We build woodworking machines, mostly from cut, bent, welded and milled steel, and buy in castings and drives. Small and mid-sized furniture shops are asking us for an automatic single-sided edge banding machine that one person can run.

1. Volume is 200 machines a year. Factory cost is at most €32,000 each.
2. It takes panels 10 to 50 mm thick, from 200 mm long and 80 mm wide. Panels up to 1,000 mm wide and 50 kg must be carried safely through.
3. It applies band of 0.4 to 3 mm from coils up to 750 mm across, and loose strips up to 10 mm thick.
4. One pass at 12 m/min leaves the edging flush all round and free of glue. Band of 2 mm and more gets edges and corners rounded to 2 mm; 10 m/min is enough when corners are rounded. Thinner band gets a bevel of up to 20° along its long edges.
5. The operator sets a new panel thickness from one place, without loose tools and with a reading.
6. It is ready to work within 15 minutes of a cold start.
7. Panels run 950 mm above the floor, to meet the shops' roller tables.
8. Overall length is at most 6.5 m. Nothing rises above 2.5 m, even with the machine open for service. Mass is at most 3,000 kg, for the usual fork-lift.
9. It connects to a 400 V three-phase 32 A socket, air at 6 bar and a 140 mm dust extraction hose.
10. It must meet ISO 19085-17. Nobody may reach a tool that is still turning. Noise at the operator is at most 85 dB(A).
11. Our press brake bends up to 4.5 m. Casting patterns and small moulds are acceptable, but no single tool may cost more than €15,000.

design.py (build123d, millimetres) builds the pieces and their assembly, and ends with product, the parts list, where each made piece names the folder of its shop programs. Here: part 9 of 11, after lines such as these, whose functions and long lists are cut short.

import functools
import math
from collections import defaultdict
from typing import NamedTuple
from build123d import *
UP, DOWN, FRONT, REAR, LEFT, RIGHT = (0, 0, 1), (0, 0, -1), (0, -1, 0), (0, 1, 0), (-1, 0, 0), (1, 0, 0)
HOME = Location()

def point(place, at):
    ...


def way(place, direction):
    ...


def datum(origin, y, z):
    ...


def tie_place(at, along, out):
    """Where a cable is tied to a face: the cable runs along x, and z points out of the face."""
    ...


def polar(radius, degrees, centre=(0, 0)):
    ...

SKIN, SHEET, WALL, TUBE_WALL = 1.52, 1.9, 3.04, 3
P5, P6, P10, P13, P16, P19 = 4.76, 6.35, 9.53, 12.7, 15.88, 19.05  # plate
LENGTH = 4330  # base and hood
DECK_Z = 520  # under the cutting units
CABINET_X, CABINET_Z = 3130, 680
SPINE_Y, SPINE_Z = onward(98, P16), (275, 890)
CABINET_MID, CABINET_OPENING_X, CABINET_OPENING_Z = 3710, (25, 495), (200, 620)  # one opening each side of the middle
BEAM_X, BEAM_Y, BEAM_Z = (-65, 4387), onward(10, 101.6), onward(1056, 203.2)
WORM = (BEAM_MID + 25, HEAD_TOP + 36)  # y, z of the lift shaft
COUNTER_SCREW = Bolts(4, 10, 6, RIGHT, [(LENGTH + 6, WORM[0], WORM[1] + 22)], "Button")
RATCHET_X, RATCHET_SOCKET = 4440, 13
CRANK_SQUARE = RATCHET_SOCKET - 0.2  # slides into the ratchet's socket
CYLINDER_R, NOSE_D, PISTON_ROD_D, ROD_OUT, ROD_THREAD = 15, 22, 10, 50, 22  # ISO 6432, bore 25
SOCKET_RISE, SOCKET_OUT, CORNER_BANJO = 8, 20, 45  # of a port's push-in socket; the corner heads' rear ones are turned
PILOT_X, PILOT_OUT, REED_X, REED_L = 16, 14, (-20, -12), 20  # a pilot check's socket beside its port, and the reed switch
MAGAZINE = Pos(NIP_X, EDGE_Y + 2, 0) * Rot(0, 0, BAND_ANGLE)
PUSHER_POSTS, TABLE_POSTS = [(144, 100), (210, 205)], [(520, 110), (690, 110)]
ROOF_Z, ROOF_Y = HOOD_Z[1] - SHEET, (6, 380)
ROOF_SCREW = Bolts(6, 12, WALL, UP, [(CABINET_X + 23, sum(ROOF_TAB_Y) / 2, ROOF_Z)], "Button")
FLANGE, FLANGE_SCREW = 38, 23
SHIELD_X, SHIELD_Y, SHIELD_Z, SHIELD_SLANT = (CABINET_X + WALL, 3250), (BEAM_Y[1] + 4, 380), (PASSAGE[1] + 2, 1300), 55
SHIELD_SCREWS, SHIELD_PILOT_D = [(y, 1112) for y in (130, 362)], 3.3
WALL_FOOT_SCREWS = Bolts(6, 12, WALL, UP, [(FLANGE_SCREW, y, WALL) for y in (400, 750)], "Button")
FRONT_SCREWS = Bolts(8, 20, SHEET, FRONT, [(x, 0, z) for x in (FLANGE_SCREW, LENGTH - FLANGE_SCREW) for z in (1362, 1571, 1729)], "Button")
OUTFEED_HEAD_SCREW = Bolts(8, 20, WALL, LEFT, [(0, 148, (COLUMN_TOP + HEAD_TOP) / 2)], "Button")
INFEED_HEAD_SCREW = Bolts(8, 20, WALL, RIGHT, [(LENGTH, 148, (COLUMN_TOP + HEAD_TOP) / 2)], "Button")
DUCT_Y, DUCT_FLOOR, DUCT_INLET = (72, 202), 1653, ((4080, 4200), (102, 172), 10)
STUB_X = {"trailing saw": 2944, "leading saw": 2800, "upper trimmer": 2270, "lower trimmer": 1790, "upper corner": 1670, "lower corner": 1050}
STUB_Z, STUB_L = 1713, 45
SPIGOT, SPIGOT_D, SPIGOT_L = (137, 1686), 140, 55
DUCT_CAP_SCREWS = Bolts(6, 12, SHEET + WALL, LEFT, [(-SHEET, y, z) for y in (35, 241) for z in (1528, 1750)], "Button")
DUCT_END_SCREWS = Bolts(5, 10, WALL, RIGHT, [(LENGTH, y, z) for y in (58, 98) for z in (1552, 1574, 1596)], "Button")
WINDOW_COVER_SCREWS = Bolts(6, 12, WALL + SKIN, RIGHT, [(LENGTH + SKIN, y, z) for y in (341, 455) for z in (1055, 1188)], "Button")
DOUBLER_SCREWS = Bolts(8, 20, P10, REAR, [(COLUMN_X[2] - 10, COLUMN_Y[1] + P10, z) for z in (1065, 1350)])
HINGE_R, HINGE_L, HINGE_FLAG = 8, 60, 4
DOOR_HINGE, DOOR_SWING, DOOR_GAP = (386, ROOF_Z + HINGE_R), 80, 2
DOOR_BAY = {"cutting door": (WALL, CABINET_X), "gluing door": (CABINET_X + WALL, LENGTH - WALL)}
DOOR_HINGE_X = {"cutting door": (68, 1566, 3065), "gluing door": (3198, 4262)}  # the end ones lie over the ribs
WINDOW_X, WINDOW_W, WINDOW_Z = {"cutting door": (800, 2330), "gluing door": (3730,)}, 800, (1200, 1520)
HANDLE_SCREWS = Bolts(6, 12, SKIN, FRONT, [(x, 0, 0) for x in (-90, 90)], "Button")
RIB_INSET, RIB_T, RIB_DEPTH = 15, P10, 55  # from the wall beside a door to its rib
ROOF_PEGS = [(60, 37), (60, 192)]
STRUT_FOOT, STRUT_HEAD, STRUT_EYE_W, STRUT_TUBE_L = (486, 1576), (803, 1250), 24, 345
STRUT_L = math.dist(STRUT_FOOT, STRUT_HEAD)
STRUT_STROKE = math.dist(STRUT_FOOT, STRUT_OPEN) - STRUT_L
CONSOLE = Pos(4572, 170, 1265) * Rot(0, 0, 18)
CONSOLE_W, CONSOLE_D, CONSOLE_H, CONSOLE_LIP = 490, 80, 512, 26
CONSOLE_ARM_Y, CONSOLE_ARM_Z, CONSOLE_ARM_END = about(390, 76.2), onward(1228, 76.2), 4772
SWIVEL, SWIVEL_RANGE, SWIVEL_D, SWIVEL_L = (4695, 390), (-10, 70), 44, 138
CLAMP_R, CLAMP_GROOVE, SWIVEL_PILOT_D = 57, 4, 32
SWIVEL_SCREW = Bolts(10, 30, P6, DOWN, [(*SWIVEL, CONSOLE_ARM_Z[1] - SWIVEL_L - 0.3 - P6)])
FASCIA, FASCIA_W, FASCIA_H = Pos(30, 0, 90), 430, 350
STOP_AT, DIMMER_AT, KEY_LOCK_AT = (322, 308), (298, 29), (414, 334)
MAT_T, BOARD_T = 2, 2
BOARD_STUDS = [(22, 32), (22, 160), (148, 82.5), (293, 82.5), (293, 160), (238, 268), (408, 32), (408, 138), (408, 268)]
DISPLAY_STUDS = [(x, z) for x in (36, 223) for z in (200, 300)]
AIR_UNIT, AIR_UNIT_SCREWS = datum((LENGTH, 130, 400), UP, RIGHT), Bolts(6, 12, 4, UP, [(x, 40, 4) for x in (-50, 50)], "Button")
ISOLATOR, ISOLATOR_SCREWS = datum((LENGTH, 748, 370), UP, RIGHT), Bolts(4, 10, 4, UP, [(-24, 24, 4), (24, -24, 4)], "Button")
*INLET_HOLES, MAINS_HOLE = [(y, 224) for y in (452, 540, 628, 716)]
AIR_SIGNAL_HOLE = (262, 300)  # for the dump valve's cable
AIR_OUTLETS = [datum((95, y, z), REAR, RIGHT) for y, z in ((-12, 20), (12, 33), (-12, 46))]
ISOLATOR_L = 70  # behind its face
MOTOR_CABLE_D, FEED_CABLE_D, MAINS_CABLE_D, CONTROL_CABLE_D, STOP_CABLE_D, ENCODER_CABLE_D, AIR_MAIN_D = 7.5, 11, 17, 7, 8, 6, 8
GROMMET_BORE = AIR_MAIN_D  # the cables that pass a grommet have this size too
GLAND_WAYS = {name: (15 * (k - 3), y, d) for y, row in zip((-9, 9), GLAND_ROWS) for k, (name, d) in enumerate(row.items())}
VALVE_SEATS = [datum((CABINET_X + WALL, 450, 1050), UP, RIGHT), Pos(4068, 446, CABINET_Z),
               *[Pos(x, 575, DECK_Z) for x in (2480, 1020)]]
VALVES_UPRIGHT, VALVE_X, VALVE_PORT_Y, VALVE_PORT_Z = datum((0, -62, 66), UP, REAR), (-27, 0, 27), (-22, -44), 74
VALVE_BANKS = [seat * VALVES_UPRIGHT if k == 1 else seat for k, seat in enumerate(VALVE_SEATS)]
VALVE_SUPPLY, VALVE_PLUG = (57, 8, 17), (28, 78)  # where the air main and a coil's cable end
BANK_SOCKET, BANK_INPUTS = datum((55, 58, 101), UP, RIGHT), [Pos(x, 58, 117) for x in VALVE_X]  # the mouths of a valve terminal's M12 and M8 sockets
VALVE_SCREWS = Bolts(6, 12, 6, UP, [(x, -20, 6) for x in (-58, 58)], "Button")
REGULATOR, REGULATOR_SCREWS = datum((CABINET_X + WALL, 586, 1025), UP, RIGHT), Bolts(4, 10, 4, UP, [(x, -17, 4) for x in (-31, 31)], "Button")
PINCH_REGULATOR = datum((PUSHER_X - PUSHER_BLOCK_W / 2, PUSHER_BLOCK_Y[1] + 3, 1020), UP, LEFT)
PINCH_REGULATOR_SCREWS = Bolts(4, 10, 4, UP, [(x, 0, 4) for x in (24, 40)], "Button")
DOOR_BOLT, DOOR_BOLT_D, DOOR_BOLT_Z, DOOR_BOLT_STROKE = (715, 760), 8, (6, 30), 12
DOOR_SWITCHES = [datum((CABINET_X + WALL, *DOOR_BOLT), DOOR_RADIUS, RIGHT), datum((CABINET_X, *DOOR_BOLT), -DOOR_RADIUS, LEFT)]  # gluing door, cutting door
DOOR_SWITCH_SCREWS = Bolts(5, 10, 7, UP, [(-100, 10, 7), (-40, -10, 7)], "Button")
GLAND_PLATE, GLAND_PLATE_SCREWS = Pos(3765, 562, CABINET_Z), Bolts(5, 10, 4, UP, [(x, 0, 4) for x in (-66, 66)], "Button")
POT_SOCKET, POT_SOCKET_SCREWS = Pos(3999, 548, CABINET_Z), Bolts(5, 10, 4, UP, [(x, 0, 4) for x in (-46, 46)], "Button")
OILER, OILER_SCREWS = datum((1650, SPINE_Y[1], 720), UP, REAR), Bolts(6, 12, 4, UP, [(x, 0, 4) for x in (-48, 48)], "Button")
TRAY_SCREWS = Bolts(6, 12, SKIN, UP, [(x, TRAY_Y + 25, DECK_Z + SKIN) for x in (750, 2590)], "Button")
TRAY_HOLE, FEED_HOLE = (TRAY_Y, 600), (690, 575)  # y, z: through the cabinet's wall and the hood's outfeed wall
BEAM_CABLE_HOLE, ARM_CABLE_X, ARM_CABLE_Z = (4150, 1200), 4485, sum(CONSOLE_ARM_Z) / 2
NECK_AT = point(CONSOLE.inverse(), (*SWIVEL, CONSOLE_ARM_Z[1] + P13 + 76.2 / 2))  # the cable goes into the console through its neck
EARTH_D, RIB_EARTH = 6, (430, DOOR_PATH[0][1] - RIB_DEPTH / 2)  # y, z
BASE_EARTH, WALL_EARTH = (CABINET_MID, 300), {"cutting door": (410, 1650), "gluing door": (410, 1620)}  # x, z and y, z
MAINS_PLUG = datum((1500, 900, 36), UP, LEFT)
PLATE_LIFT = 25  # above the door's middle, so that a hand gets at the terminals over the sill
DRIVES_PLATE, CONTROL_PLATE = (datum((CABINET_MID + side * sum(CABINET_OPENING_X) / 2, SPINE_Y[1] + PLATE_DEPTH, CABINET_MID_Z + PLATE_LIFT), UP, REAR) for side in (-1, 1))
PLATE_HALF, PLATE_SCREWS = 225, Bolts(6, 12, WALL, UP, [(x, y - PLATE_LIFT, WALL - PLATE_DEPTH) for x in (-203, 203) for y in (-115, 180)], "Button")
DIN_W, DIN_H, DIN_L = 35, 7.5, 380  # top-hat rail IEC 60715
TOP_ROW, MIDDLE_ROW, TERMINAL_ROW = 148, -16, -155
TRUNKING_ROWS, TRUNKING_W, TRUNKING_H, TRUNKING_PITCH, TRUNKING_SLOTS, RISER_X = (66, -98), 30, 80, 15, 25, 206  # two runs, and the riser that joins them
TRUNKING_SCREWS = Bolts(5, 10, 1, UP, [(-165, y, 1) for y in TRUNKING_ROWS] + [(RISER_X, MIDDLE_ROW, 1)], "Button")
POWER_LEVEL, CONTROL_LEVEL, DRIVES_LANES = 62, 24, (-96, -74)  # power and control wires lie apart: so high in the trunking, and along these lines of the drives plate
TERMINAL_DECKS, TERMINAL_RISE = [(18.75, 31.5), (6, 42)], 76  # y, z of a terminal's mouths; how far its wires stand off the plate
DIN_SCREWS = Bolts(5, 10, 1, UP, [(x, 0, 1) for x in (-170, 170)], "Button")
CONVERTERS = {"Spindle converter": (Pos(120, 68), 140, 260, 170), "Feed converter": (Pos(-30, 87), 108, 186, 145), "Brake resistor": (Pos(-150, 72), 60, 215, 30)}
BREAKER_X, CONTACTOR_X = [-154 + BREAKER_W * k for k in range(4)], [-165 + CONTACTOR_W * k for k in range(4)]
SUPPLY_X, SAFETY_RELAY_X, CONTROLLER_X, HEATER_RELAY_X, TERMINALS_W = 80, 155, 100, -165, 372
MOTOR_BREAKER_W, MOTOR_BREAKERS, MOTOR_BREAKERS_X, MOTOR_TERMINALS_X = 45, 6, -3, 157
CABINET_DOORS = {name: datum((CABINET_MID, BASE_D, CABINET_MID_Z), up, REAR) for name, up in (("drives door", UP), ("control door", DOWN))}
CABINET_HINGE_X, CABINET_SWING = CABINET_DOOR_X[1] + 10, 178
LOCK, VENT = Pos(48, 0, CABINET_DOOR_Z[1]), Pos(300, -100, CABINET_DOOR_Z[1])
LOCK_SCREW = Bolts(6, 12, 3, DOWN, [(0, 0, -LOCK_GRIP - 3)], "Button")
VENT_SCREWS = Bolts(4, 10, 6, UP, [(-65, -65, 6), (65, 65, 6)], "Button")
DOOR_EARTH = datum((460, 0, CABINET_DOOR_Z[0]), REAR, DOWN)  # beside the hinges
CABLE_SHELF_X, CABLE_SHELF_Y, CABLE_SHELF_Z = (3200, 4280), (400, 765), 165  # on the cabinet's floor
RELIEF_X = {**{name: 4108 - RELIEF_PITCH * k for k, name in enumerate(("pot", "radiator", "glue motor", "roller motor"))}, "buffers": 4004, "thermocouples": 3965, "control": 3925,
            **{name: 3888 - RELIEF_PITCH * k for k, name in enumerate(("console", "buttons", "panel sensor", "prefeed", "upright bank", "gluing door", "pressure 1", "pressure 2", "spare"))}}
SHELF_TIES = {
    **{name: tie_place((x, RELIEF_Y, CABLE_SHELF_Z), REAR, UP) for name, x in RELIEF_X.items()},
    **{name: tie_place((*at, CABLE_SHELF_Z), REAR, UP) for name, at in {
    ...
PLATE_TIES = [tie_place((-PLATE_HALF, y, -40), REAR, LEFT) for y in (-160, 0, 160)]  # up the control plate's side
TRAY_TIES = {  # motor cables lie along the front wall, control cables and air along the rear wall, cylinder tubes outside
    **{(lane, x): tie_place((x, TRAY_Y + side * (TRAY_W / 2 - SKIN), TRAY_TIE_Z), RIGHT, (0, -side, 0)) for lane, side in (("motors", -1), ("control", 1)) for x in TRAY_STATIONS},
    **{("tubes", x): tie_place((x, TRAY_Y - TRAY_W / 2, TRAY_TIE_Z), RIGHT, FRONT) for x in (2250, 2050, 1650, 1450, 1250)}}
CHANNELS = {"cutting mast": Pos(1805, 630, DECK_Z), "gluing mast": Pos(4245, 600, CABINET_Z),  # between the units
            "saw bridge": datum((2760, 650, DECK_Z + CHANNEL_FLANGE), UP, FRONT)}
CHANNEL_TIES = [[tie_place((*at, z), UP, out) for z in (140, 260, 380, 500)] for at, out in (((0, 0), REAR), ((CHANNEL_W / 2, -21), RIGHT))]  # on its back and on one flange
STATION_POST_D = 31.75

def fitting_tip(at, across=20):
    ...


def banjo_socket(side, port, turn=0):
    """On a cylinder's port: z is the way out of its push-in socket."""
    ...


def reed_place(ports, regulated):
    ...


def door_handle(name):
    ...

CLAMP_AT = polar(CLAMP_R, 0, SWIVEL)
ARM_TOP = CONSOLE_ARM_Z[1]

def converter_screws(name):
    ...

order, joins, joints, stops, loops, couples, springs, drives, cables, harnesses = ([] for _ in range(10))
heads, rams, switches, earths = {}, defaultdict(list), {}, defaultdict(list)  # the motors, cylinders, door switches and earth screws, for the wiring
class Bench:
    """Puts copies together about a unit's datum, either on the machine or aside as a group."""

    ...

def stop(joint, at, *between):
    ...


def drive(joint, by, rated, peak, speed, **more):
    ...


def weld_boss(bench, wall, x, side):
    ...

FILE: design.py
def build_hood_walls():
    shop = Bench()
    bench = shop.aside()
    wall = bench.put("Hood outfeed wall")
    bench.put("Flange strip", RIGHT, at=Pos(FLANGE_SCREW, 0, 0), weld=wall)
    box = bench.put("End box", LEFT, weld=wall)
    bench.put("End box floor", DOWN, weld=box)
    bench.put("End box lid", weld=box)
    weld_boss(bench, wall, WALL, RIGHT)
    shop.group(bench, [(-36, 0, 0), (0, 12, 0), (0, 0, 170), (0, 900, 0)])
    shop.screw(WALL_FOOT_SCREWS.at(Pos(0, 0, DECK_Z)))
    shop.screw(OUTFEED_HEAD_SCREW)
    bench = shop.aside()
    wall = bench.put("Partition", at=Pos(CABINET_X, 0, 0))
    bench.put("Partition shield", RIGHT, weld=wall)
    bench.put("Shield cover", RIGHT)
    bench.put("Tapping screw", RIGHT, 20, [datum((SHIELD_X[1] + SKIN, *at), UP, RIGHT) for at in SHIELD_SCREWS])
    weld_boss(bench, wall, CABINET_X, LEFT)
    weld_boss(bench, wall, CABINET_X + WALL, RIGHT)
    shop.group(bench, REAR, 800)
    shop.screw(WALL_FOOT_SCREWS.at(Pos(CABINET_X, 0, CABINET_Z)))
    bench = shop.aside()
    wall = bench.put("Hood infeed wall")
    bench.put("Flange strip", LEFT, at=Pos(LENGTH - FLANGE_SCREW, 0, 0), weld=wall)
    arm = bench.put("Console arm", RIGHT, weld=wall)
    bench.put("Swivel housing", DOWN, 100, Pos(*SWIVEL, ARM_TOP - SWIVEL_L), weld=arm)
    weld_boss(bench, wall, LENGTH - WALL, LEFT)
    bench.put("Wall doubler", LEFT, 60, weld=wall)
    bench.put("Wall cover", RIGHT, 60)
    bench.screw(WINDOW_COVER_SCREWS)
    shop.group(bench, RIGHT, 850)
    shop.screw(WALL_FOOT_SCREWS.at(Pos(LENGTH - 2 * FLANGE_SCREW, 0, CABINET_Z)))
    shop.screw(INFEED_HEAD_SCREW)
    shop.screw(DOUBLER_SCREWS)
    shop.put("Height counter", RIGHT, 150)
    shop.screw(COUNTER_SCREW)
    crank = shop.on("lift crank")
    crank.step([crank.copy("Ratchet"), crank.copy("Ratchet grip")], RIGHT, 60)
    crank.set_screw((RATCHET_X + 9, WORM[0], WORM[1] - CRANK_SQUARE / 2), DOWN)


def fit_earth_screw(bench, name, at, side=UP):
    earths[name].append((bench.on(at=at).put("Earth screw", side, 30), bench.origin * at))

def build_hood_door(name, roof):
    shop, leaf, (x0, x1) = Bench(), Bench(body=name), DOOR_BAY[name]
    faces = ((x0 + RIB_INSET + RIB_T, 1), (x1 - RIB_INSET - RIB_T, -1))  # of the ribs
    kind = "Light strut" if name == "gluing door" else "Strut"
    along = (0, *[(b - a) / STRUT_L for a, b in zip(STRUT_FOOT, STRUT_HEAD)])
    for k, (face, inward) in enumerate(faces, 1):
        tube, ram, side = f"{name} strut {k}", f"{name} strut rod {k}", (inward, 0, 0)
        at = Location(Plane((face + inward * (STRUT_EYE_W + 1) / 2, *STRUT_FOOT), x_dir=RIGHT, z_dir=along))
        strut = shop.on(tube).unit(f"{kind} tube", f"{kind} rod", ram, REAR, 500, at)
        shop.put("Strut screw", side, 60, datum((face, *STRUT_FOOT), UP, side))
        shop.on(at=at).joint(tube, "hinge", (0, 0, 0), RIGHT)
        shop.on(tube, at).joint(ram, "slide", (0, 0, STRUT_TUBE_L), UP, (0, STRUT_STROKE))
        loops.append({"between": [ram, name], "at": point(at, (0, 0, STRUT_L)), "axis": RIGHT})
    bench, lock = leaf.aside(), name == "cutting door"
    door = bench.put(name.capitalize())
    ribs = [bench.put("Door rib", (-inward, 0, 0), 60, Pos(face - inward * RIB_T / 2, 0, 0), weld=door) for face, inward in faces]
    box = bench.put(f"{name} box".capitalize(), FRONT, 500, weld=door)
    joins.extend([box, rib, "weld"] for rib in ribs)
    bench.on(at=DOOR_SWITCHES[lock]).put("Door tongue", LEFT, 100, weld=ribs[lock])
    side = (LEFT, RIGHT)[not lock]
    fit_earth_screw(bench, name, datum((faces[lock][0], *RIB_EARTH), UP, side))
    bench.put("Door window", FRONT, 500, [Pos(x, 0, 0) for x in WINDOW_X[name]], glue=door)
    bench.put("Door handle", REAR, 100, door_handle(name))
    bench.screw(HANDLE_SCREWS.at(door_handle(name)))
    seat, bolt = shop.on(at=DOOR_SWITCHES[lock]), f"{name} bolt"
    switch = switches[name]
    shop.group(bench, [way(seat.origin, (40, 0, 0)), (0, 600, 0)])
    order[-1]["aside"] = {switch[1]: way(seat.origin, (0, 0, DOOR_BOLT_STROKE))}
    for x in DOOR_HINGE_X[name]:
        pin, eye = shop.unit("Hinge pin half", "Hinge eye half", name, UP, 60, Pos(x, *DOOR_HINGE))
        joins.extend(([pin, roof, "weld"], [eye, door, "weld"]))
    for face, inward in faces:
        leaf.put("Strut screw", [(115 * inward, 0, 0), (0, -100, 60), (0, -900, 0)], at=datum((face, *STRUT_HEAD), UP, (inward, 0, 0)))
    seat.joint(bolt, "slide", (0, 0, DOOR_BOLT_Z[1] - 5), UP, (0, DOOR_BOLT_STROKE))
    for at in (0, DOOR_BOLT_STROKE):
        stop(bolt, at, *switch[::-1])
    drive(bolt, switch, 10, 20, 200)
    shop.joint(name, "hinge", (DOOR_HINGE_X[name][0], *DOOR_HINGE), RIGHT, (0, DOOR_SWING), holds_by=strut, after={f"{name} bolt": DOOR_BOLT_STROKE})
    stop(name, 0, door, "Base shell-1")
    stop(name, DOOR_SWING, *strut[::-1])


def build_hood():
    shop = Bench()
    bench = shop.aside()
    roof = bench.put("Roof")
    duct = bench.put("Duct", DOWN, weld=roof)
    for name, side in (("Duct outlet end", LEFT), ("Duct blind end", RIGHT)):
        joins.append([bench.put(name, side, weld=duct), roof, "weld"])
    bench.put("Duct stub", [(0, 30, 0), (0, 0, -200)], at=[datum((x, DUCT_Y[1], STUB_Z), UP, REAR) for x in STUB_X.values()], weld=duct)
    bench.put("Roof peg", at=[Pos(*at, ROOF_Z) for at in ROOF_PEGS], weld=roof)
    shop.group(bench, UP, 600)
    shop.screw(ROOF_SCREW)
    for name in DOOR_BAY:
        build_hood_door(name, roof)
        wire_hood_door(name)
    bench = shop.aside()
    outlet = datum((-SHEET, *SPIGOT), UP, LEFT)
    spigot = bench.put("Dust spigot", at=outlet)
    bench.put("Duct cap", RIGHT, weld=spigot)
    shop.group(bench, LEFT)
    shop.screw(DUCT_CAP_SCREWS)
    shop.screw(DUCT_END_SCREWS)
    shop.put("Front panel", FRONT)
    shop.screw(FRONT_SCREWS)
    bench = shop.on(at=outlet * Pos(0, 0, 12)).aside()
    hose = bench.put("Dust hose", clamp=spigot)
    bench.put("Hose clip", DOWN, 60, Pos(0, 0, 6), clamp=hose)
    shop.group(bench, LEFT)


def build_console():
    shop = Bench()
    bench = Bench(CONSOLE, "console").aside()
    housing = bench.put("Console housing")
    sides = [bench.put("Console side", side, 60, Pos(x, 0, 0), weld=housing) for x, side in ((0, LEFT), (CONSOLE_W - SHEET, RIGHT))]
    bearer = bench.put("Console bearer", REAR, weld=housing)
    joins.extend([bearer, side, "weld"] for side in sides)
    neck = bench.put("Console neck", REAR, weld=bearer)
    swivel = bench.put("Swivel", DOWN, at=CONSOLE.inverse(), weld=neck)
    bench.put("Swivel pin", DOWN, at=CONSOLE.inverse(), weld=swivel)
    face = bench.on(at=FASCIA).aside()
    fascia = face.put("Fascia", glue=housing)

    def on_face(x, z, y=-WALL, side=FRONT):
        return datum((x, y, z), UP, side)
    face.put("Fascia stud", FRONT, 30, [on_face(*at, side=REAR) for at in BOARD_STUDS + DISPLAY_STUDS], press=fascia)
    face.put("Fascia overlay", FRONT, 30, glue=fascia)
    for piece, at in (("Key mat", HOME), ("Keypad board", datum((0, MAT_T, 0), DOWN, REAR)), ("Display", HOME)):
        face.put(piece, REAR, 60, at)
    face.put("Panel nut", REAR, 30, [on_face(*at, MAT_T + BOARD_T, REAR) for at in BOARD_STUDS + DISPLAY_STUDS])
    face.step([face.copy(piece, on_face(*STOP_AT)) for piece in ("Console stop collar", "Console stop button")], FRONT, 80)
    face.put("Button nut", REAR, 60, on_face(*STOP_AT, 0, REAR))
    for piece, at in (("Dimmer", DIMMER_AT), ("Key switch", KEY_LOCK_AT)):
        face.put(piece, FRONT, 60, on_face(*at))
        face.put("Knob nut", REAR, 60, on_face(*at, 0, REAR))
    wire_fascia(face)
    x, _, z = NECK_AT
    bench.put("Grommet", FRONT, 20, datum((x, CONSOLE_D - P5, z), UP, FRONT), press=bearer)
    bench.group(face, FRONT, 100)
    shop.group(bench, UP, 650)
    turning = shop.on("console")
    turning.put("Swivel washer", DOWN, 60, Pos(SWIVEL_SCREW.seats[0]))
    turning.screw(SWIVEL_SCREW)
    lever = shop.put("Clamp lever", DOWN, 100, Pos(*CLAMP_AT, ARM_TOP + CLAMP_GROOVE) * Rot(0, 0, 30))
    shop.joint("console", "hinge", (*SWIVEL, ARM_TOP), UP, SWIVEL_RANGE, holds_by=[lever, swivel])
    for at in SWIVEL_RANGE:
        stop("console", at, swivel, lever)


BANK_PIECES = ("Valve bank", "Upright valve bank", "Saw valve bank", "Corner valve bank")
OILER_WAY = [(0, 0, 80), (0, 30, 0), (0, 0, 700)]  # over the base's rear wall
FEED_ENTRY, TRAY_ENTRY = datum((0, *FEED_HOLE), UP, LEFT), datum((CABINET_X + P6, *TRAY_HOLE), UP, RIGHT)
GROMMETS = {**{name: (datum((LENGTH, *at), UP, RIGHT), "Base infeed wall-1") for name, at in zip(("air 1", "air 2", "air 3", "air unit"), (*INLET_HOLES, AIR_SIGNAL_HOLE))},
            "hood": (datum((LENGTH - WALL, SWIVEL[1], ARM_CABLE_Z), UP, LEFT), "Hood infeed wall-1"),
            "arm": (datum((ARM_CABLE_X, CONSOLE_ARM_Y[1], ARM_CABLE_Z), UP, REAR), "Console arm-1"),
            "beam": (datum((BEAM_CABLE_HOLE[0], BEAM_Y[1], BEAM_CABLE_HOLE[1]), UP, REAR), "Beam-1")}


def build_services():
    for piece, screws, at in (("Air unit", AIR_UNIT_SCREWS, AIR_UNIT), ("Isolator", ISOLATOR_SCREWS, ISOLATOR),
                              *[(bank, VALVE_SCREWS, seat) for bank, seat in zip(BANK_PIECES, VALVE_SEATS)],
                              ("Regulator", REGULATOR_SCREWS, REGULATOR), ("Pinch regulator", PINCH_REGULATOR_SCREWS, MAGAZINE * PINCH_REGULATOR),
                              ("Gland plate", GLAND_PLATE_SCREWS, GLAND_PLATE),
                              ("Pot socket", POT_SOCKET_SCREWS, POT_SOCKET), ("Track oiler", OILER_SCREWS, OILER), ("Cable tray", TRAY_SCREWS, HOME)):
        Bench(at).put(piece, OILER_WAY if at is OILER else UP, 80)
        Bench(at).screw(screws, 25)
    shop = Bench()
    for name, seat, x, side in zip(DOOR_BAY, DOOR_SWITCHES[::-1], (CABINET_X, CABINET_X + WALL), (LEFT, RIGHT)):
        switches[name] = Bench(seat).unit("Door switch", "Door bolt", f"{name} bolt", RIGHT, 200)
        Bench(seat).screw(DOOR_SWITCH_SCREWS, 40)
        fit_earth_screw(shop, name, datum((x, *WALL_EARTH[name]), FRONT, side))
    shop.put("Mains gland", RIGHT, 40, datum((LENGTH, *MAINS_HOLE), UP, RIGHT))
    for name, (at, wall) in GROMMETS.items():
        shop.on("beam" if name == "beam" else "frame", at).put("Grommet", UP, 20, press=wall)
    shop.put("Feed cable entry", LEFT, 20, FEED_ENTRY, press="Hood outfeed wall-1")
    shop.put("Tray cable entry", [(130, 0, 0), (0, 0, -30), (0, 600, 0)], at=TRAY_ENTRY, press="Cabinet wall-1")
    x, z = BASE_EARTH
    fit_earth_screw(shop, "base", datum((x, SPINE_Y[1], z), UP, REAR), [(0, 0, 200), (200, 0, 0), (0, 0, 600)])


def build_rail(bench, y, **devices):
    rail = bench.put("Din rail", at=Pos(0, y))
    bench.screw(DIN_SCREWS.at(Pos(0, y)))
    for piece, row in devices.items():
        bench.put(piece.replace("_", " ").capitalize(), UP, 150, [Pos(x, y, DIN_H) for x in row], snap=rail)


PLATE_WAY = [(0, -PLATE_LIFT, 0), (0, 0, 700)]
panel_steps = {}  # the copies after which the control plate is wired on the bench, and is fitted


def build_cabinet():
    bay = Bench(DRIVES_PLATE)
    bench = bay.aside()
    bench.put("Drives plate")
    for name, (at, *_) in CONVERTERS.items():
        bench.put(name, at=at)
        bench.screw(converter_screws(name).at(at))
    build_rail(bench, TERMINAL_ROW, motor_breaker_row=[MOTOR_BREAKERS_X], heater_relay=[HEATER_RELAY_X])
    bay.group(bench, PLATE_WAY)
    bay.screw(PLATE_SCREWS)
    bay = Bench(CONTROL_PLATE)
    bench = bay.aside()
    bench.put("Control plate")
    build_rail(bench, TOP_ROW, breaker_row=[sum(BREAKER_X) / len(BREAKER_X)], power_supply=[SUPPLY_X], safety_relay=[SAFETY_RELAY_X])
    build_rail(bench, MIDDLE_ROW, contactor_row=[sum(CONTACTOR_X) / len(CONTACTOR_X)], controller=[CONTROLLER_X])
    build_rail(bench, TERMINAL_ROW, terminal_row=[0])
    bench.put("Trunking")
    bench.screw(TRUNKING_SCREWS, TRUNKING_H)
    panel_steps["on the bench"] = bench.steps[-1]["put"][-1]
    bay.group(bench, PLATE_WAY)
    bay.screw(PLATE_SCREWS)
    panel_steps["fitted"] = order[-1]["put"][-1]


def close_cabinet():
    for (name, at), vent in zip(CABINET_DOORS.items(), ("Filter fan", "Outlet filter")):
        bay, lock = Bench(at), f"{name} lock"
        bench = bay.on(name).aside()
        door = bench.put("Cabinet door")
        fit_earth_screw(bench, name, DOOR_EARTH)
        for y in (-140, 140):
            pin, eye = bench.on("frame").unit("Hinge pin half", "Hinge eye half", name, DOWN, 60, Pos(CABINET_HINGE_X, y, HINGE_R) * Rot(0, 0, 90))
            joins.extend(([pin, "Base shell-1", "weld"], [eye, door, "weld"]))
        bench.put("Door seal", DOWN, 60, glue=door)
        bench.put(vent, UP, 100, VENT)
        bench.screw(VENT_SCREWS.at(VENT), 4)
        bench.unit("Lock housing", "Lock barrel", lock, UP, 40, LOCK)
        bench.put("Button nut", DOWN, 40, LOCK * Pos(0, 0, -WALL - 6))
        bench.on(lock).put("Lock cam", DOWN, 40, LOCK)
        bench.on(lock).screw(LOCK_SCREW.at(LOCK))
        bay.group(bench, [(20, 0, 0), (0, 0, 300)])
        wire_cabinet_door(name)
        bench.on(at=LOCK).joint(lock, "hinge", (0, 0, -6), UP, (0, 90))
        bay.joint(name, "hinge", (CABINET_HINGE_X, 140, HINGE_R), REAR, (0, CABINET_SWING), after={lock: 90})
        stop(name, 0, eye, "Base shell-1")


# ---------------------------------------------------------------- Wiring and air lines

STANDS_OUT = {"ferrule": 5, "screw": 2, "solder": 2, "ring": 11, "M8": 30, "M12": 40, "M17": 52}  # a free length starts behind these
ELBOW = (31, 10.5)  # an angled M17 plug's cable leaves so far from the socket's mouth and from its axis


class Harness:
    """Ends, holds and the runs between them, laid after the last step so far."""

    def __init__(self, name, after=None):
        self.name, self.after = name, after or order[-1]["put"][-1]
        self.ends, self.holds, self.ties, self.spots, self.links = {}, {}, {}, {}, defaultdict(list)
        self.routes, self.wires, self.cables = [], [], []
        harnesses.append(self)

    def end(self, key, on, by, place, **more):
        """It leaves along the datum's z, and its pins lie along x."""
        out = Vector(way(place, UP))
        stands, aside = ELBOW if "exit" in more else (STANDS_OUT.get(by.split()[0], 0), 0)
        leaves = Vector(more.get("exit", out))
        self.spots[key] = place.position + out * stands + leaves * aside, leaves, False
        self.ends[key] = {"on": on, "by": by, "at": tuple(place.position), "out": tuple(out), "row": way(place, RIGHT), **more}
        return key

    def land(self, key, on, place, pins, out=UP, by="ferrule", **more):
        """Wire ends in named terminals, given about a datum."""
        middle = [sum(axis) / len(pins) for axis in zip(*pins.values())]
        return self.end(key, on, by, place * tie_place(middle, RIGHT, out), pins={pin: point(place, at) for pin, at in pins.items()}, **more)

    def gland(self, key, on, place, across=20):
        """A cable that goes through a unit's gland to its terminals."""
        return self.end(key, on, "screw", fitting_tip(place, across), pitch=1.5)

    def inline(self, key, by, at, along, **more):
        self.spots[key], self.ends[key] = (Vector(at), Vector(along), True), {"by": by, "at": at, "along": along, **more}
        return key

    def socket(self, ref, **more):
        self.ends[ref] = {"board": "Keypad board-1", "ref": ref, **more}
        return ref

    def hold(self, key, at, along, **how):
        """by= the piece that grips it; a breakout has none."""
        self.spots[key], self.holds[key] = (Vector(at), Vector(along), True), {**how, "at": at, "along": along}
        return key

    def grip(self, key, by, place, at=(0, 0, -3), **more):
        return self.hold(key, point(place, at), way(place, UP), by=by, **more)

    def tie(self, key, copy, place, d=None, **more):
        """d is the size of a bundle of single wires."""
        self.ties[key] = copy, place, d, more
        return key

    def run(self, *route, **more):
        """Ends and holds by name; between them points, and the slack that a joint's travel takes."""
        names = [item for item in route if isinstance(item, str)]
        for a, b in zip(names, names[1:]):
            self.links[a].append(b)
            self.links[b].append(a)
        self.routes.append((route, more))

    def wire(self, net, a, b, size, amps):
        self.wires.append([net, a, b, size, amps])

    def cable(self, lead, a, b, first=None, second=None):
        """first and second name the pins, where these aren't 1, 2, 3 and so on."""
        count = [str(k + 1) for k in range(len(lead.cores))]
        cores = [[net, p, q, colour, amps] for (net, colour, amps), p, q in zip(lead.cores, first or count, second or count)]
        self.cables.append({"kind": f"{lead.colour} {lead.kind}", "d": lead.d, "from": a, "to": b, **({"cores": cores} if cores else {})})

    def branch(self, key, back):
        return {key}.union(*[self.branch(other, key) for other in self.links[key] if other != back])

    def across(self, key):
        """The height of the bundle under a tie, which flattens it."""
        branches = [self.branch(other, key) for other in self.links[key]]
        sizes = [c["d"] for c in self.cables if any((c["from"] in ends) != (c["to"] in ends) for ends in branches)]
        return 0.9 * math.hypot(*sizes) if len(sizes) > 1 else sizes[0]

    def stretch(self, a, points, b):
        """A fair curve from one end or hold to the next."""
        (start, out, out_turns), (finish, back, back_turns) = self.spots[a], self.spots[b]
        line = [start, *map(Vector, points), finish]
        out = -out if out_turns and out.dot(line[1] - start) < 0 else out
        back = -back if back_turns and back.dot(line[-2] - finish) < 0 else back
        return Edge.make_spline(line, tangents=[out.normalized(), -back.normalized()], scale=False)

    def free_length(self, a, points, b):
        """A short bend gets a little more, as a cable leaves its ends straight."""
        curve = self.stretch(a, points, b)
        return curve.length + (0 if points else 0.2 * (curve.length - (curve @ 1 - curve @ 0).length))

    def cut(self, route, dressed):
        """A run with its free lengths; dressed wires take the length of their points."""
        via, last, points, slack = [route[0]], route[0], [], 0
        for item in route[1:]:
            if isinstance(item, str):
                via += [0 if dressed else math.ceil(round(self.free_length(last, points, item) + slack, 1)), *points, item]
                last, points, slack = item, [], 0
            elif isinstance(item, tuple):
                points.append(item)
            else:
                slack = item
        return via

    def written(self):
        for key, (copy, place, d, more) in self.ties.items():
            self.hold(key, point(place, (0, 0, (d or self.across(key)) / 2)), way(place, RIGHT), tie=copy, **more)
        runs = [{"via": self.cut(route, more.get("dressed")), **more} for route, more in self.routes]
        return {"name": self.name, "after": self.after, "ends": self.ends, "holds": self.holds, "runs": runs, "wires": self.wires, "cables": self.cables}


class Lead(NamedTuple):
    """A cable, each of whose cores is (net, colour, amps), or a hose."""
    kind: str
    d: float
    colour: str
    cores: list = []


EARTH_CORE = ("PE", "green-yellow", 0)
DIN_47100 = "white brown green yellow grey pink blue red".split()
SENSOR_COLOURS = "brown blue black white".split()  # IEC 60947-5-2, on pins 1, 3, 4 and 2
COIL_A, BOLT_A, OILER_A, POT_A = 0.09, 0.34, 0.42, 7.7
AIR_MAIN, AIR_TUBE, PILOT_TUBE = Lead("PU hose 8x6", AIR_MAIN_D, "black"), Lead("PU hose 6x4", 6, "black"), Lead("PU hose 4x2.5", 4, "black")
HOT_AIR_MAIN, HOT_AIR_TUBE = Lead("PTFE hose 8x6", AIR_MAIN_D, "black"), Lead("PTFE hose 6x4", 6, "black")  # past the glue pot, where the ties are of steel
WALL_BANK, UPRIGHT_BANK, SAW_BANK, CORNER_BANK = (  # what each valve works
    ("pressure 1", "pressure 2", "spare"), ("guillotine", "gate ram", "pusher"),
    ("leading saw", "upper corner slide", "trailing saw"), ("lower corner slide", "lower corner cross", "upper corner cross"))
SPINDLE_A = {"trailing saw": 1, "leading saw": 1, "upper trimmer": 1.4, "lower trimmer": 1.4, "upper corner": 1, "lower corner": 1}
HEATER_A = {"heater 1": 3.5, "heater 2": 3.5, "chamber heater": 0.7}
THERMOCOUPLES = [(f"TC {name}{pole}", colour, 0) for name in HEATER_A for pole, colour in (("+", "black"), ("-", "white"))]  # type J
POT_PINS, THERMOCOUPLE_PINS = [*"12345678", "PE"], [str(k) for k in range(13, 19)]


def motor_lead(tag, amps, kind="4x1 screened robot cable", d=MOTOR_CABLE_D, colour="orange"):
    return Lead(kind, d, colour, [*[(f"{tag} {phase}", core, amps) for phase, core in zip("UVW", ("brown", "black", "grey"))], EARTH_CORE])


def control_lead(kind, d, *nets, colours=DIN_47100, colour="grey"):
    return Lead(kind, d, colour, [(net, core, amps) for (net, amps), core in zip(nets, colours)])


def stop_chain(link):
    """Both channels of the safety circuit, into one device and out of it."""
    return [(f"SAFE {channel}{link + out}", 0.05) for channel in "AB" for out in (0, 1)]


def coil_lead(name, amps=COIL_A):
    return control_lead("2x0.5 cable", 5, (f"Y {name}", amps), ("0V", amps), colours=SENSOR_COLOURS)


def sensor_lead(kind, d, net):
    return control_lead(kind, d, ("+24V F5", 0.03), ("0V", 0.03), (net, 0.01), colours=SENSOR_COLOURS)


def bank_lead(cylinders):
    return control_lead("8x0.34 cable", CONTROL_CABLE_D, ("+24V F5", 0.1), ("0V", 0.4), *[(f"Y {name}", COIL_A) for name in cylinders], *[(f"B {name}", 0.01) for name in cylinders])


def door_lead(link):
    return control_lead("6x0.5 cable", CONTROL_CABLE_D, *stop_chain(link), ("UNLOCK", BOLT_A), ("0V", BOLT_A))


def way_d(name):
    return GLAND_WAYS[name][2]


# The cables that land on the terminal row X1, in its order: 400 V and 230 V on single terminals, 24 V on double-deck ones
POWER_LEADS = {
    "pot": Lead("9x1.5 silicone cable", 11.5, "grey", [("POT L", "black", POT_A), ("POT HEAT", "black", POT_A), *[("POT HEAT", "black", amps) for amps in HEATER_A.values()],
                                                       *[("N", "blue", amps) for amps in HEATER_A.values()], EARTH_CORE]),
    "radiator": Lead("3x1 silicone cable, glass-braided", way_d("radiator"), "grey", [("IR L", "brown", 1.1), ("N", "blue", 1.1), EARTH_CORE]),
    "glue motor": motor_lead("GLUE", 0.75), "roller motor": motor_lead("ROLLER", 0.65), "lower buffer": motor_lead("BUFFER", 0.55), "upper buffer": motor_lead("BUFFER", 0.55)}
CONTROL_LEADS = {
    "air unit": control_lead("4x0.75 rubber cable", GROMMET_BORE, ("+24V F5", 0.01), ("0V", 0.2), ("B air", 0.01), ("Y dump", 0.2), colours=SENSOR_COLOURS, colour="black"),
    "thermocouples": Lead("6x0.5 screened twisted-pair compensating cable J", 7.2, "black", THERMOCOUPLES),
    "fan": control_lead("2x0.5 flex cable", 5, ("+24V F7", 0.21), ("0V", 0.21), colours=SENSOR_COLOURS),
    "outfeed stop": control_lead("4x0.75 rubber cable", STOP_CABLE_D, *stop_chain(1), colour="black"),
    "encoder": control_lead("4x0.25 screened twisted-pair cable", ENCODER_CABLE_D, ("+24V F5", 0.06), ("0V", 0.06), ("TRACK A", 0.01), ("TRACK B", 0.01), colour="black"),
    "corner bank": bank_lead(CORNER_BANK), "oiler": coil_lead("oiler", OILER_A), "saw bank": bank_lead(SAW_BANK), "cutting door": door_lead(2),
    "console": control_lead("8x0.34 screened twisted-pair robot cable", GROMMET_BORE, ("+24V F5", 0.5), ("0V", 0.5), ("A", 0.02), ("B", 0.02), *stop_chain(0)),
    "buttons": control_lead("4x0.75 flex rubber cable", GROMMET_BORE, *[(net, 0.01) for net in ("+24V F5", "S stop", "+24V F5", "S start")]),
    "panel sensor": sensor_lead("3x0.34 cable", way_d("panel sensor"), "B panel"),
    "prefeed": control_lead("4x0.5 screened cable", way_d("prefeed"), ("+24V F6", 1.3), ("0V", 1.3), ("STEP", 0.01), ("ENABLE", 0.01), colours=SENSOR_COLOURS),
    "upright bank": control_lead("4x0.5 cable", way_d("upright bank"), *[(f"Y {name}", COIL_A) for name in UPRIGHT_BANK], ("0V", 3 * COIL_A)),
    "gluing door": door_lead(3), **{name: coil_lead(name) for name in WALL_BANK}}
LEADS = {**POWER_LEADS, **CONTROL_LEADS}
# Terminals with no cable of their own. Combs join all terminals of one net, and the fuse terminals feed F5, F6 and F7 from +24V
MAINS_TERMINALS, SUPPLY_TERMINALS = ["PE", "N", "PE"], ["+24V", "0V", "+24V F7", "0V", "+24V F5", "0V", "+24V F7", "0V", "+24V F7", "0V"]


def terminal_plan():
    """For each group, its terminals as (number, net, x, deck)."""
    groups = [("mains", MAINS_TERMINALS, 8.2, 1), *[(name, [core[0] for core in lead.cores], 5.2, 1) for name, lead in POWER_LEADS.items()],
              ("supply", SUPPLY_TERMINALS, 4.2, 2), *[(name, [core[0] for core in lead.cores], 4.2, 2) for name, lead in CONTROL_LEADS.items()],
              ("earth", ["PE"], 8.2, 1)]
    plan, x, number = {}, -TERMINALS_W / 2 + 2, 1
    for name, nets, pitch, decks in groups:
        plan[name] = [(str(number + k), net, x + pitch * (k // decks + 0.5), k % decks) for k, net in enumerate(nets)]
        x, number = x + pitch * math.ceil(len(nets) / decks), number + len(nets)
    return plan


TERMINALS = terminal_plan()


def spread(names, pitch, x=0, y=0, z=0):
    return {name: (x + pitch * (k - (len(names) - 1) / 2), y, z) for k, name in enumerate(names)}


def terminal_mouth(x, deck=0, side=-1):
    """Wires go in from the front: the machine's below the rail (side -1), the cabinet's above it."""
    y, z = TERMINAL_DECKS[deck]
    return x, TERMINAL_ROW + side * y, DIN_H + z


def on_terminals(harness, key, terminals, **more):
    return harness.land(key, "Terminal row-1", CONTROL_PLATE, {number: terminal_mouth(x, deck) for number, _, x, deck in terminals}, **more)


def on_motor_terminals(harness, key, numbers):
    mouths = spread("12345678", 6.25, *terminal_mouth(MOTOR_TERMINALS_X))
    return harness.land(key, "Motor breaker row-1", DRIVES_PLATE, {number: mouths[number] for number in numbers})


def from_terminals(harness, name, to, pins=None):
    """Lands a cable on its terminals, and gives that end's name."""
    key = on_terminals(harness, f"X1 {name}", TERMINALS[name])
    harness.cable(LEADS[name], key, to, [number for number, *_ in TERMINALS[name]], pins)
    return key


def shelf_tie(harness, name, d=None, **more):
    return harness.tie(f"shelf {name}", "Cable shelf-1", SHELF_TIES[name], d, **more)


def tray_ties(harness, lane, *stations):
    return [harness.tie(f"tray {x}", "Cable tray-1", TRAY_TIES[lane, x]) for x in stations]


def channel_ties(harness, name, side, *stations):
    return [harness.tie(f"{name} {k}", f"Cable channel-{list(CHANNELS).index(name) + 1}", CHANNELS[name] * CHANNEL_TIES[side][k]) for k in stations]


def round_tie(harness, key, copy, axis, r, degrees, z):
    """Along a post or a cylinder's barrel."""
    return harness.tie(key, copy, axis * tie_place((*polar(r, degrees), z), UP, (*polar(1, degrees), 0)))


def post_tie(harness, post, degrees, z):
    return round_tie(harness, f"post {post + 1}", f"Station post-{post + 1}", Pos(point(MAGAZINE, (*(PUSHER_POSTS + TABLE_POSTS)[post], 0))), STATION_POST_D / 2, degrees, z)


def barrel_tie(harness, body, degrees, z):
    seat, _, _, copy = rams[body][0]
    return round_tie(harness, f"{body} barrel {z:g}", copy, seat, CYLINDER_R - 1.5, degrees, z)


def gland_way(harness, name):
    return harness.grip(f"gland {name}", "Gland plate-1", GLAND_PLATE, (*GLAND_WAYS[name][:2], 7))


def over_gland(name, x, y, z):
    """A point so far from where a cable leaves the gland plate."""
    across, along, _ = GLAND_WAYS[name]
    return point(GLAND_PLATE, (across + x, along + y, z))


def through_top(harness, name, to):
    """From a cable's terminals to its tie on the shelf, and up through the gland plate."""
    x, (top, y, _) = RELIEF_X[name], over_gland(name, 0, 0, 0)
    rise = [(x - 35, 510, 205), (top + 150, y, 235), (top + 25, y - 5, 380)] if name in POWER_LEADS else [(x + (top - x) / 8, y - 35, 225), ((x + 2 * top) / 3, y - 5, 420)]
    harness.run(from_terminals(harness, name, to), shelf_tie(harness, name), *rise, gland_way(harness, name))
    return f"gland {name}"


def from_air_unit(harness, k, hose, to):
    """An air main hangs in a loop from the air unit, and goes into the cabinet through its grommet."""
    outlet, (y, z) = harness.end(f"air outlet {k + 1}", "Air unit-1", "fitting", AIR_UNIT * fitting_tip(AIR_OUTLETS[k], 17)), INLET_HOLES[k]
    inlet = through_grommet(harness, f"air {k + 1}")
    x = LENGTH + 28 + 14 * k
    harness.run(outlet, (x, 300 + 22 * k, 345), (x + 8, 335 + 50 * k, 180), (x + 25, y - 55, 100), (LENGTH + 88, y - 5, 165), (LENGTH + 45, y, z - 3), inlet)
    harness.cable(hose, outlet, to)
    return inlet


def through_grommet(harness, name):
    return harness.grip(f"{name} grommet", f"Grommet-{list(GROMMETS).index(name) + 1}", GROMMETS[name][0])


def on_bank(harness, key, bank, by, place, **more):
    return harness.end(key, f"{BANK_PIECES[bank]}-1", by, VALVE_BANKS[bank] * place, **more)


def valve_supply(harness, bank, side):
    x, y, z = VALVE_SUPPLY
    return on_bank(harness, f"bank {bank + 1} {'in' if side > 0 else 'out'}", bank, "fitting", datum((side * (x + 1.3), y, z), REAR, (side, 0, 0)))


def valve_coil(harness, bank, valve):
    y, z = VALVE_PLUG
    return on_bank(harness, f"coil {bank + 1}{valve + 1}", bank, "screw", datum((VALVE_X[valve], y + 1.6, z), UP, FRONT), pitch=1.5)


def valve_ports(harness, bank, valve):
    return [on_bank(harness, f"valve {bank + 1}{valve + 1} port {number}", bank, "fitting", Pos(VALVE_X[valve], y, VALVE_PORT_Z + 0.6)) for number, y in zip((2, 4), VALVE_PORT_Y)]


def ram_ports(harness, body, ram=0):
    seat, side, ports, copy = rams[body][ram]
    return [harness.end(f"{body} {ram + 1} {name}", copy, "fitting", seat * banjo_socket(side, z, turn) * Pos(0, 0, SOCKET_OUT))
            for name, z, turn in zip(("front", "rear"), ports, (0, CORNER_BANJO * ("corner" in body)))]


def pipe(harness, valve, ram, tube=AIR_TUBE):
    for a, b in zip(valve, ram):
        harness.cable(tube, a, b)
    return valve, ram

def pilot_port(harness, body, port, toward=1):
    seat, side, ports, copy = rams[body][0]
    return harness.end(f"{body} pilot {port + 1}", copy, "fitting", seat * datum((PILOT_X, side + SOCKET_RISE, ports[port] + toward * PILOT_OUT), REAR, (0, 0, toward)))


def serve_cylinder(harness, body):
    """Its two tubes, and its switch's lead, which plugs into the valve terminal. Gives their ends at the valve, and those at the cylinder."""
    bank, valve = next((bank, row.index(body)) for bank, row in ((2, SAW_BANK), (3, CORNER_BANK)) if body in row)
    (seat, _, ports, copy), (starts, ends) = rams[body][0], pipe(harness, valve_ports(harness, bank, valve), ram_ports(harness, body))
    switch = harness.end(f"{body} switch", copy, "lead", seat * Pos(REED_X[0] + 2, 0, reed_place(ports, "corner" in body) + REED_L) * Rot(0, 0, 90), pitch=1)
    plug = on_bank(harness, f"{body} input", bank, "M8 3", BANK_INPUTS[valve], keyed="marker sleeves, numbered as the valves are")
    harness.cable(sensor_lead("3x0.14 robot cable", 3.5, f"B {body}"), plug, switch, "134")
    return [*starts, plug], [*ends, switch]


def wire_mains(on_bench, fitted):
    """From the plug to the main switch, and on to the breakers; the base's protective earth."""
    Bench().put("Mains plug", REAR, at=MAINS_PLUG)
    cord, (y, z) = Harness("Supply cord"), MAINS_HOLE
    poles = {"L1": ("brown", 22), "L2": ("black", 15), "L3": ("grey", 15), "N": ("blue", 8), "PE": EARTH_CORE[1:]}
    plug = cord.land("plug", "Mains plug-1", MAINS_PLUG, spread(poles, 3), DOWN, "screw")
    line = cord.land("Q0 line", "Isolator-1", ISOLATOR, spread(poles, 7.5, 0, -10, -ISOLATOR_L), DOWN)
    turn = [(u, 732 + (v - 292) / 5, v) for u, v in (polar(72, 225 - 45 * k, (4222, 292)) for k in range(3))]  # up to the main switch
    cord.run(plug, *[(x, 900, 9) for x in range(1900, 4300, 460)], (4440, 855, 12), (4505, 760, 90), (4440, y, z - 12),
             cord.hold("gland", (LENGTH + 15, y, z), RIGHT, by="Mains gland-1"), (4235, y, z - 3), *turn, line)
    cord.cable(Lead("5x6 rubber cable", MAINS_CABLE_D, "grey", [(pole, *core) for pole, core in poles.items()]), plug, line, poles, poles)

    feed, level = Harness("Mains distribution", on_bench), CABLE_SHELF_Z + 4.7
    load = feed.land("Q0 load", "Isolator-1", ISOLATOR, spread(poles, 7.5, 0, 10, -ISOLATOR_L), DOWN, **fitted)
    busbar = feed.land("busbar", "Breaker row-1", CONTROL_PLATE, spread(list(poles)[:3], 18, BREAKER_X[0], TOP_ROW + 42.5, 40), REAR)
    neutral = on_terminals(feed, "X1 mains", TERMINALS["mains"][:2])
    far, near = (shelf_tie(feed, f"mains {k}", 9.4, **fitted) for k in (1, 2))
    riser = [feed.tie(f"plate {k}", "Control plate-1", CONTROL_PLATE * at, 10) for k, at in enumerate(PLATE_TIES, 1)]
    x, (side, depth, _) = SHELF_TIES["mains 1"].position.X, point(CONTROL_PLATE * PLATE_TIES[0], (0, 0, 5))
    (bus_x, bus_y, bus_z), (neutral_x, _, neutral_z) = (feed.ends[key]["at"] for key in (busbar, neutral))
    feed.run(load, (x, 748, 380), (x, 680, 380), (x, 680, level), far, near, dressed=True, cover="ties")
    feed.run(near, (x, 375, level), (x - 30, 345, neutral_z - 25), (neutral_x, 335, neutral_z), neutral, dressed=True)
    feed.run(near, (x, 300, level), (side, depth, level), *riser, (side, depth, bus_z + 30), (bus_x, bus_y, bus_z + 30), busbar, dressed=True, cover="ties")
    for pole, (colour, amps) in poles.items():
        to = {"PE": f"{neutral}.1", "N": f"{neutral}.2"}.get(pole, f"{busbar}.{pole}")
        feed.wire(pole, f"{load}.{pole}", to, f"6 mm2 {'black' if pole[0] == 'L' else colour}", amps)

    ((screw, seat),) = earths["base"]
    bond, ((number, *_),) = Harness("Base earth", screw), TERMINALS["earth"]  # screwed on before the plates go in
    start = on_terminals(bond, "X1 earth", TERMINALS["earth"], **fitted)
    (x, _, z), (foot, wall, _) = bond.ends[start]["at"], seat.position
    bond.run(start, (x, 300, z), (foot, 300, z), (foot, wall + 3, z), earth_ring(bond, "base", screw, seat, DOWN), dressed=True)
    bond.wire("PE", f"{start}.{number}", "base.1", "6 mm2 green-yellow", 0)


def earth_ring(harness, key, copy, seat, out):
    return harness.end(key, copy, "ring M6", tie_place(seat.position, way(seat, UP), out))


def wire_hood_door(name):
    """The earth strap crosses beside the hinge, in a loop behind the rib."""
    strap, ((wall, fixed), (rib, moving)) = Harness(f"{name} earth".capitalize()), earths[name]
    (x, _, z), side = fixed.position, way(fixed, UP)[0]
    strap.run(earth_ring(strap, "wall", wall, fixed, REAR), (x + 12 * side, 465, z - 6), (x + 30 * side, 515, (z + 1680) / 2), (x + 32 * side, 485, 1698),
              45, earth_ring(strap, "door", rib, moving, DOWN))
    strap.wire("PE", "wall.1", "door.1", "6 mm2 flex green-yellow", 0)


def wire_cabinet_door(name):
    strap, ((screw, seat),) = Harness(f"{name} earth".capitalize()), earths[name]
    start = on_motor_terminals(strap, "X", "8") if name == "drives door" else on_terminals(strap, "X", TERMINALS["mains"][2:])
    ties, (pin,) = [shelf_tie(strap, f"{name} {k}", 4.2) for k in (1, 2, 3)], strap.ends[start]["pins"]
    (x, _, z), first, last = strap.ends[start]["at"], *(SHELF_TIES[f"{name} {k}"].position for k in (1, 3))
    inward = math.copysign(1, CABINET_MID - last.X)
    strap.run(start, (x, 305, z), (first.X, first.Y - 45, CABLE_SHELF_Z + 2), *ties, dressed=True)
    strap.run(ties[-1], (last.X + 20 * inward, last.Y + 45, 205), (last.X + 55 * inward, 745, 275), (seat.position.X + 15 * inward, 780, 340), 40, earth_ring(strap, "door", screw, seat, DOWN))
    strap.wire("PE", f"{start}.{pin}", "door.1", "4 mm2 flex green-yellow", 0)


def panel_terminals():
    """The terminals of the cabinet's devices: name -> (copy, plate, the side of the device on which the wire leaves, place)."""
    table = {}

    def row(tag, copy, plate, side, names, *spacing):
        table.update({f"{tag} {name}": (copy, plate, side, at) for name, at in spread(names, *spacing).items()})

    low = CONTROL_LEVEL
    for k, x in enumerate(BREAKER_X, 1):
        row(f"F{k}", "Breaker row-1", CONTROL_PLATE, -1, "246", 18, x, TOP_ROW - 42.5, POWER_LEVEL - 8)
    for k, x in enumerate(CONTACTOR_X, 1):
        for side, mains, aux in ((1, "135", ("A1", "21", "95")), (-1, "246", ("A2", "22", "96"))):
            row(f"K{k}", "Contactor row-1", CONTROL_PLATE, side, mains, 11.75, x, MIDDLE_ROW + side * 45, POWER_LEVEL)
            row(f"K{k}", "Contactor row-1", CONTROL_PLATE, side, aux, 8, x, MIDDLE_ROW + side * 45, low)
    for names, z in ((("L", "N", "PE"), POWER_LEVEL), (("plus", "minus"), low)):
        row("G1", "Power supply-1", CONTROL_PLATE, -1, names, 7.5, SUPPLY_X, TOP_ROW - 50, z)
    for tier, names in enumerate(("A1 A2 S11 S12 S21 S22 S33 S34", "13 14 24 38 48 55 56 Y32")):
        row("K0", "Safety relay-1", CONTROL_PLATE, -1, names.split(), 5, SAFETY_RELAY_X, TOP_ROW - 47.5, low + 10 * tier)
    outputs, inputs = ["L", "M", "LS", *[f"Q{k}" for k in range(24)]], [*THERMOCOUPLE_INPUTS, "CA", "CB", "DA", "DB", *[f"I{k}" for k in range(24)]]
    for side, names in ((1, outputs), (-1, inputs)):
        row("A1", "Controller-1", CONTROL_PLATE, side, names, 4.8, CONTROLLER_X, MIDDLE_ROW + side * 50, low)
    for group in TERMINALS.values():
        table.update({f"X1 {number}": ("Terminal row-1", CONTROL_PLATE, 0, terminal_mouth(x, deck, 1)) for number, _, x, deck in group})
    for tag, name, mains, signals in (("U1", "Feed converter", "L1 L2 L3 PE U V W", "RUN SLOW OK STO1 STO2 COM"),
                                      ("U2", "Spindle converter", "L1 L2 L3 PE RP RM U V W", "RUN OK STO1 STO2 COM"), ("R1", "Brake resistor", "1 2", "T1 T2")):
        at, _, tall, deep = CONVERTERS[name]
        (x, y, _), apart = at.position, 14 * (tag == "R1")
        row(tag, f"{name}-1", DRIVES_PLATE, -1, mains.split(), 9, x - apart, y + 14 - tall / 2, 0.55 * deep + 4)
        row(tag, f"{name}-1", DRIVES_PLATE, -1, signals.split(), 5, x + apart, y + 14 - tall / 2, 0.85 * deep)
    row("Q1", "Motor breaker row-1", DRIVES_PLATE, 1, ("1", "3", "5", "PE"), 11.25, MOTOR_BREAKERS_X + 1.5 * MOTOR_BREAKER_W, TERMINAL_ROW + 45, 45)
    row("X2", "Motor breaker row-1", DRIVES_PLATE, 1, "12345678", 6.25, MOTOR_TERMINALS_X, TERMINAL_ROW + 25, 25)
    for names, pitch, z in (("12", 20, POWER_LEVEL), (("A1", "A2"), 10, low)):
        row("V1", "Heater relay-1", DRIVES_PLATE, 1, names, pitch, HEATER_RELAY_X, TERMINAL_ROW + 40, z)
    return table


THERMOCOUPLE_INPUTS = [f"T{k}{pole}" for k in (1, 2, 3) for pole in "PM"]
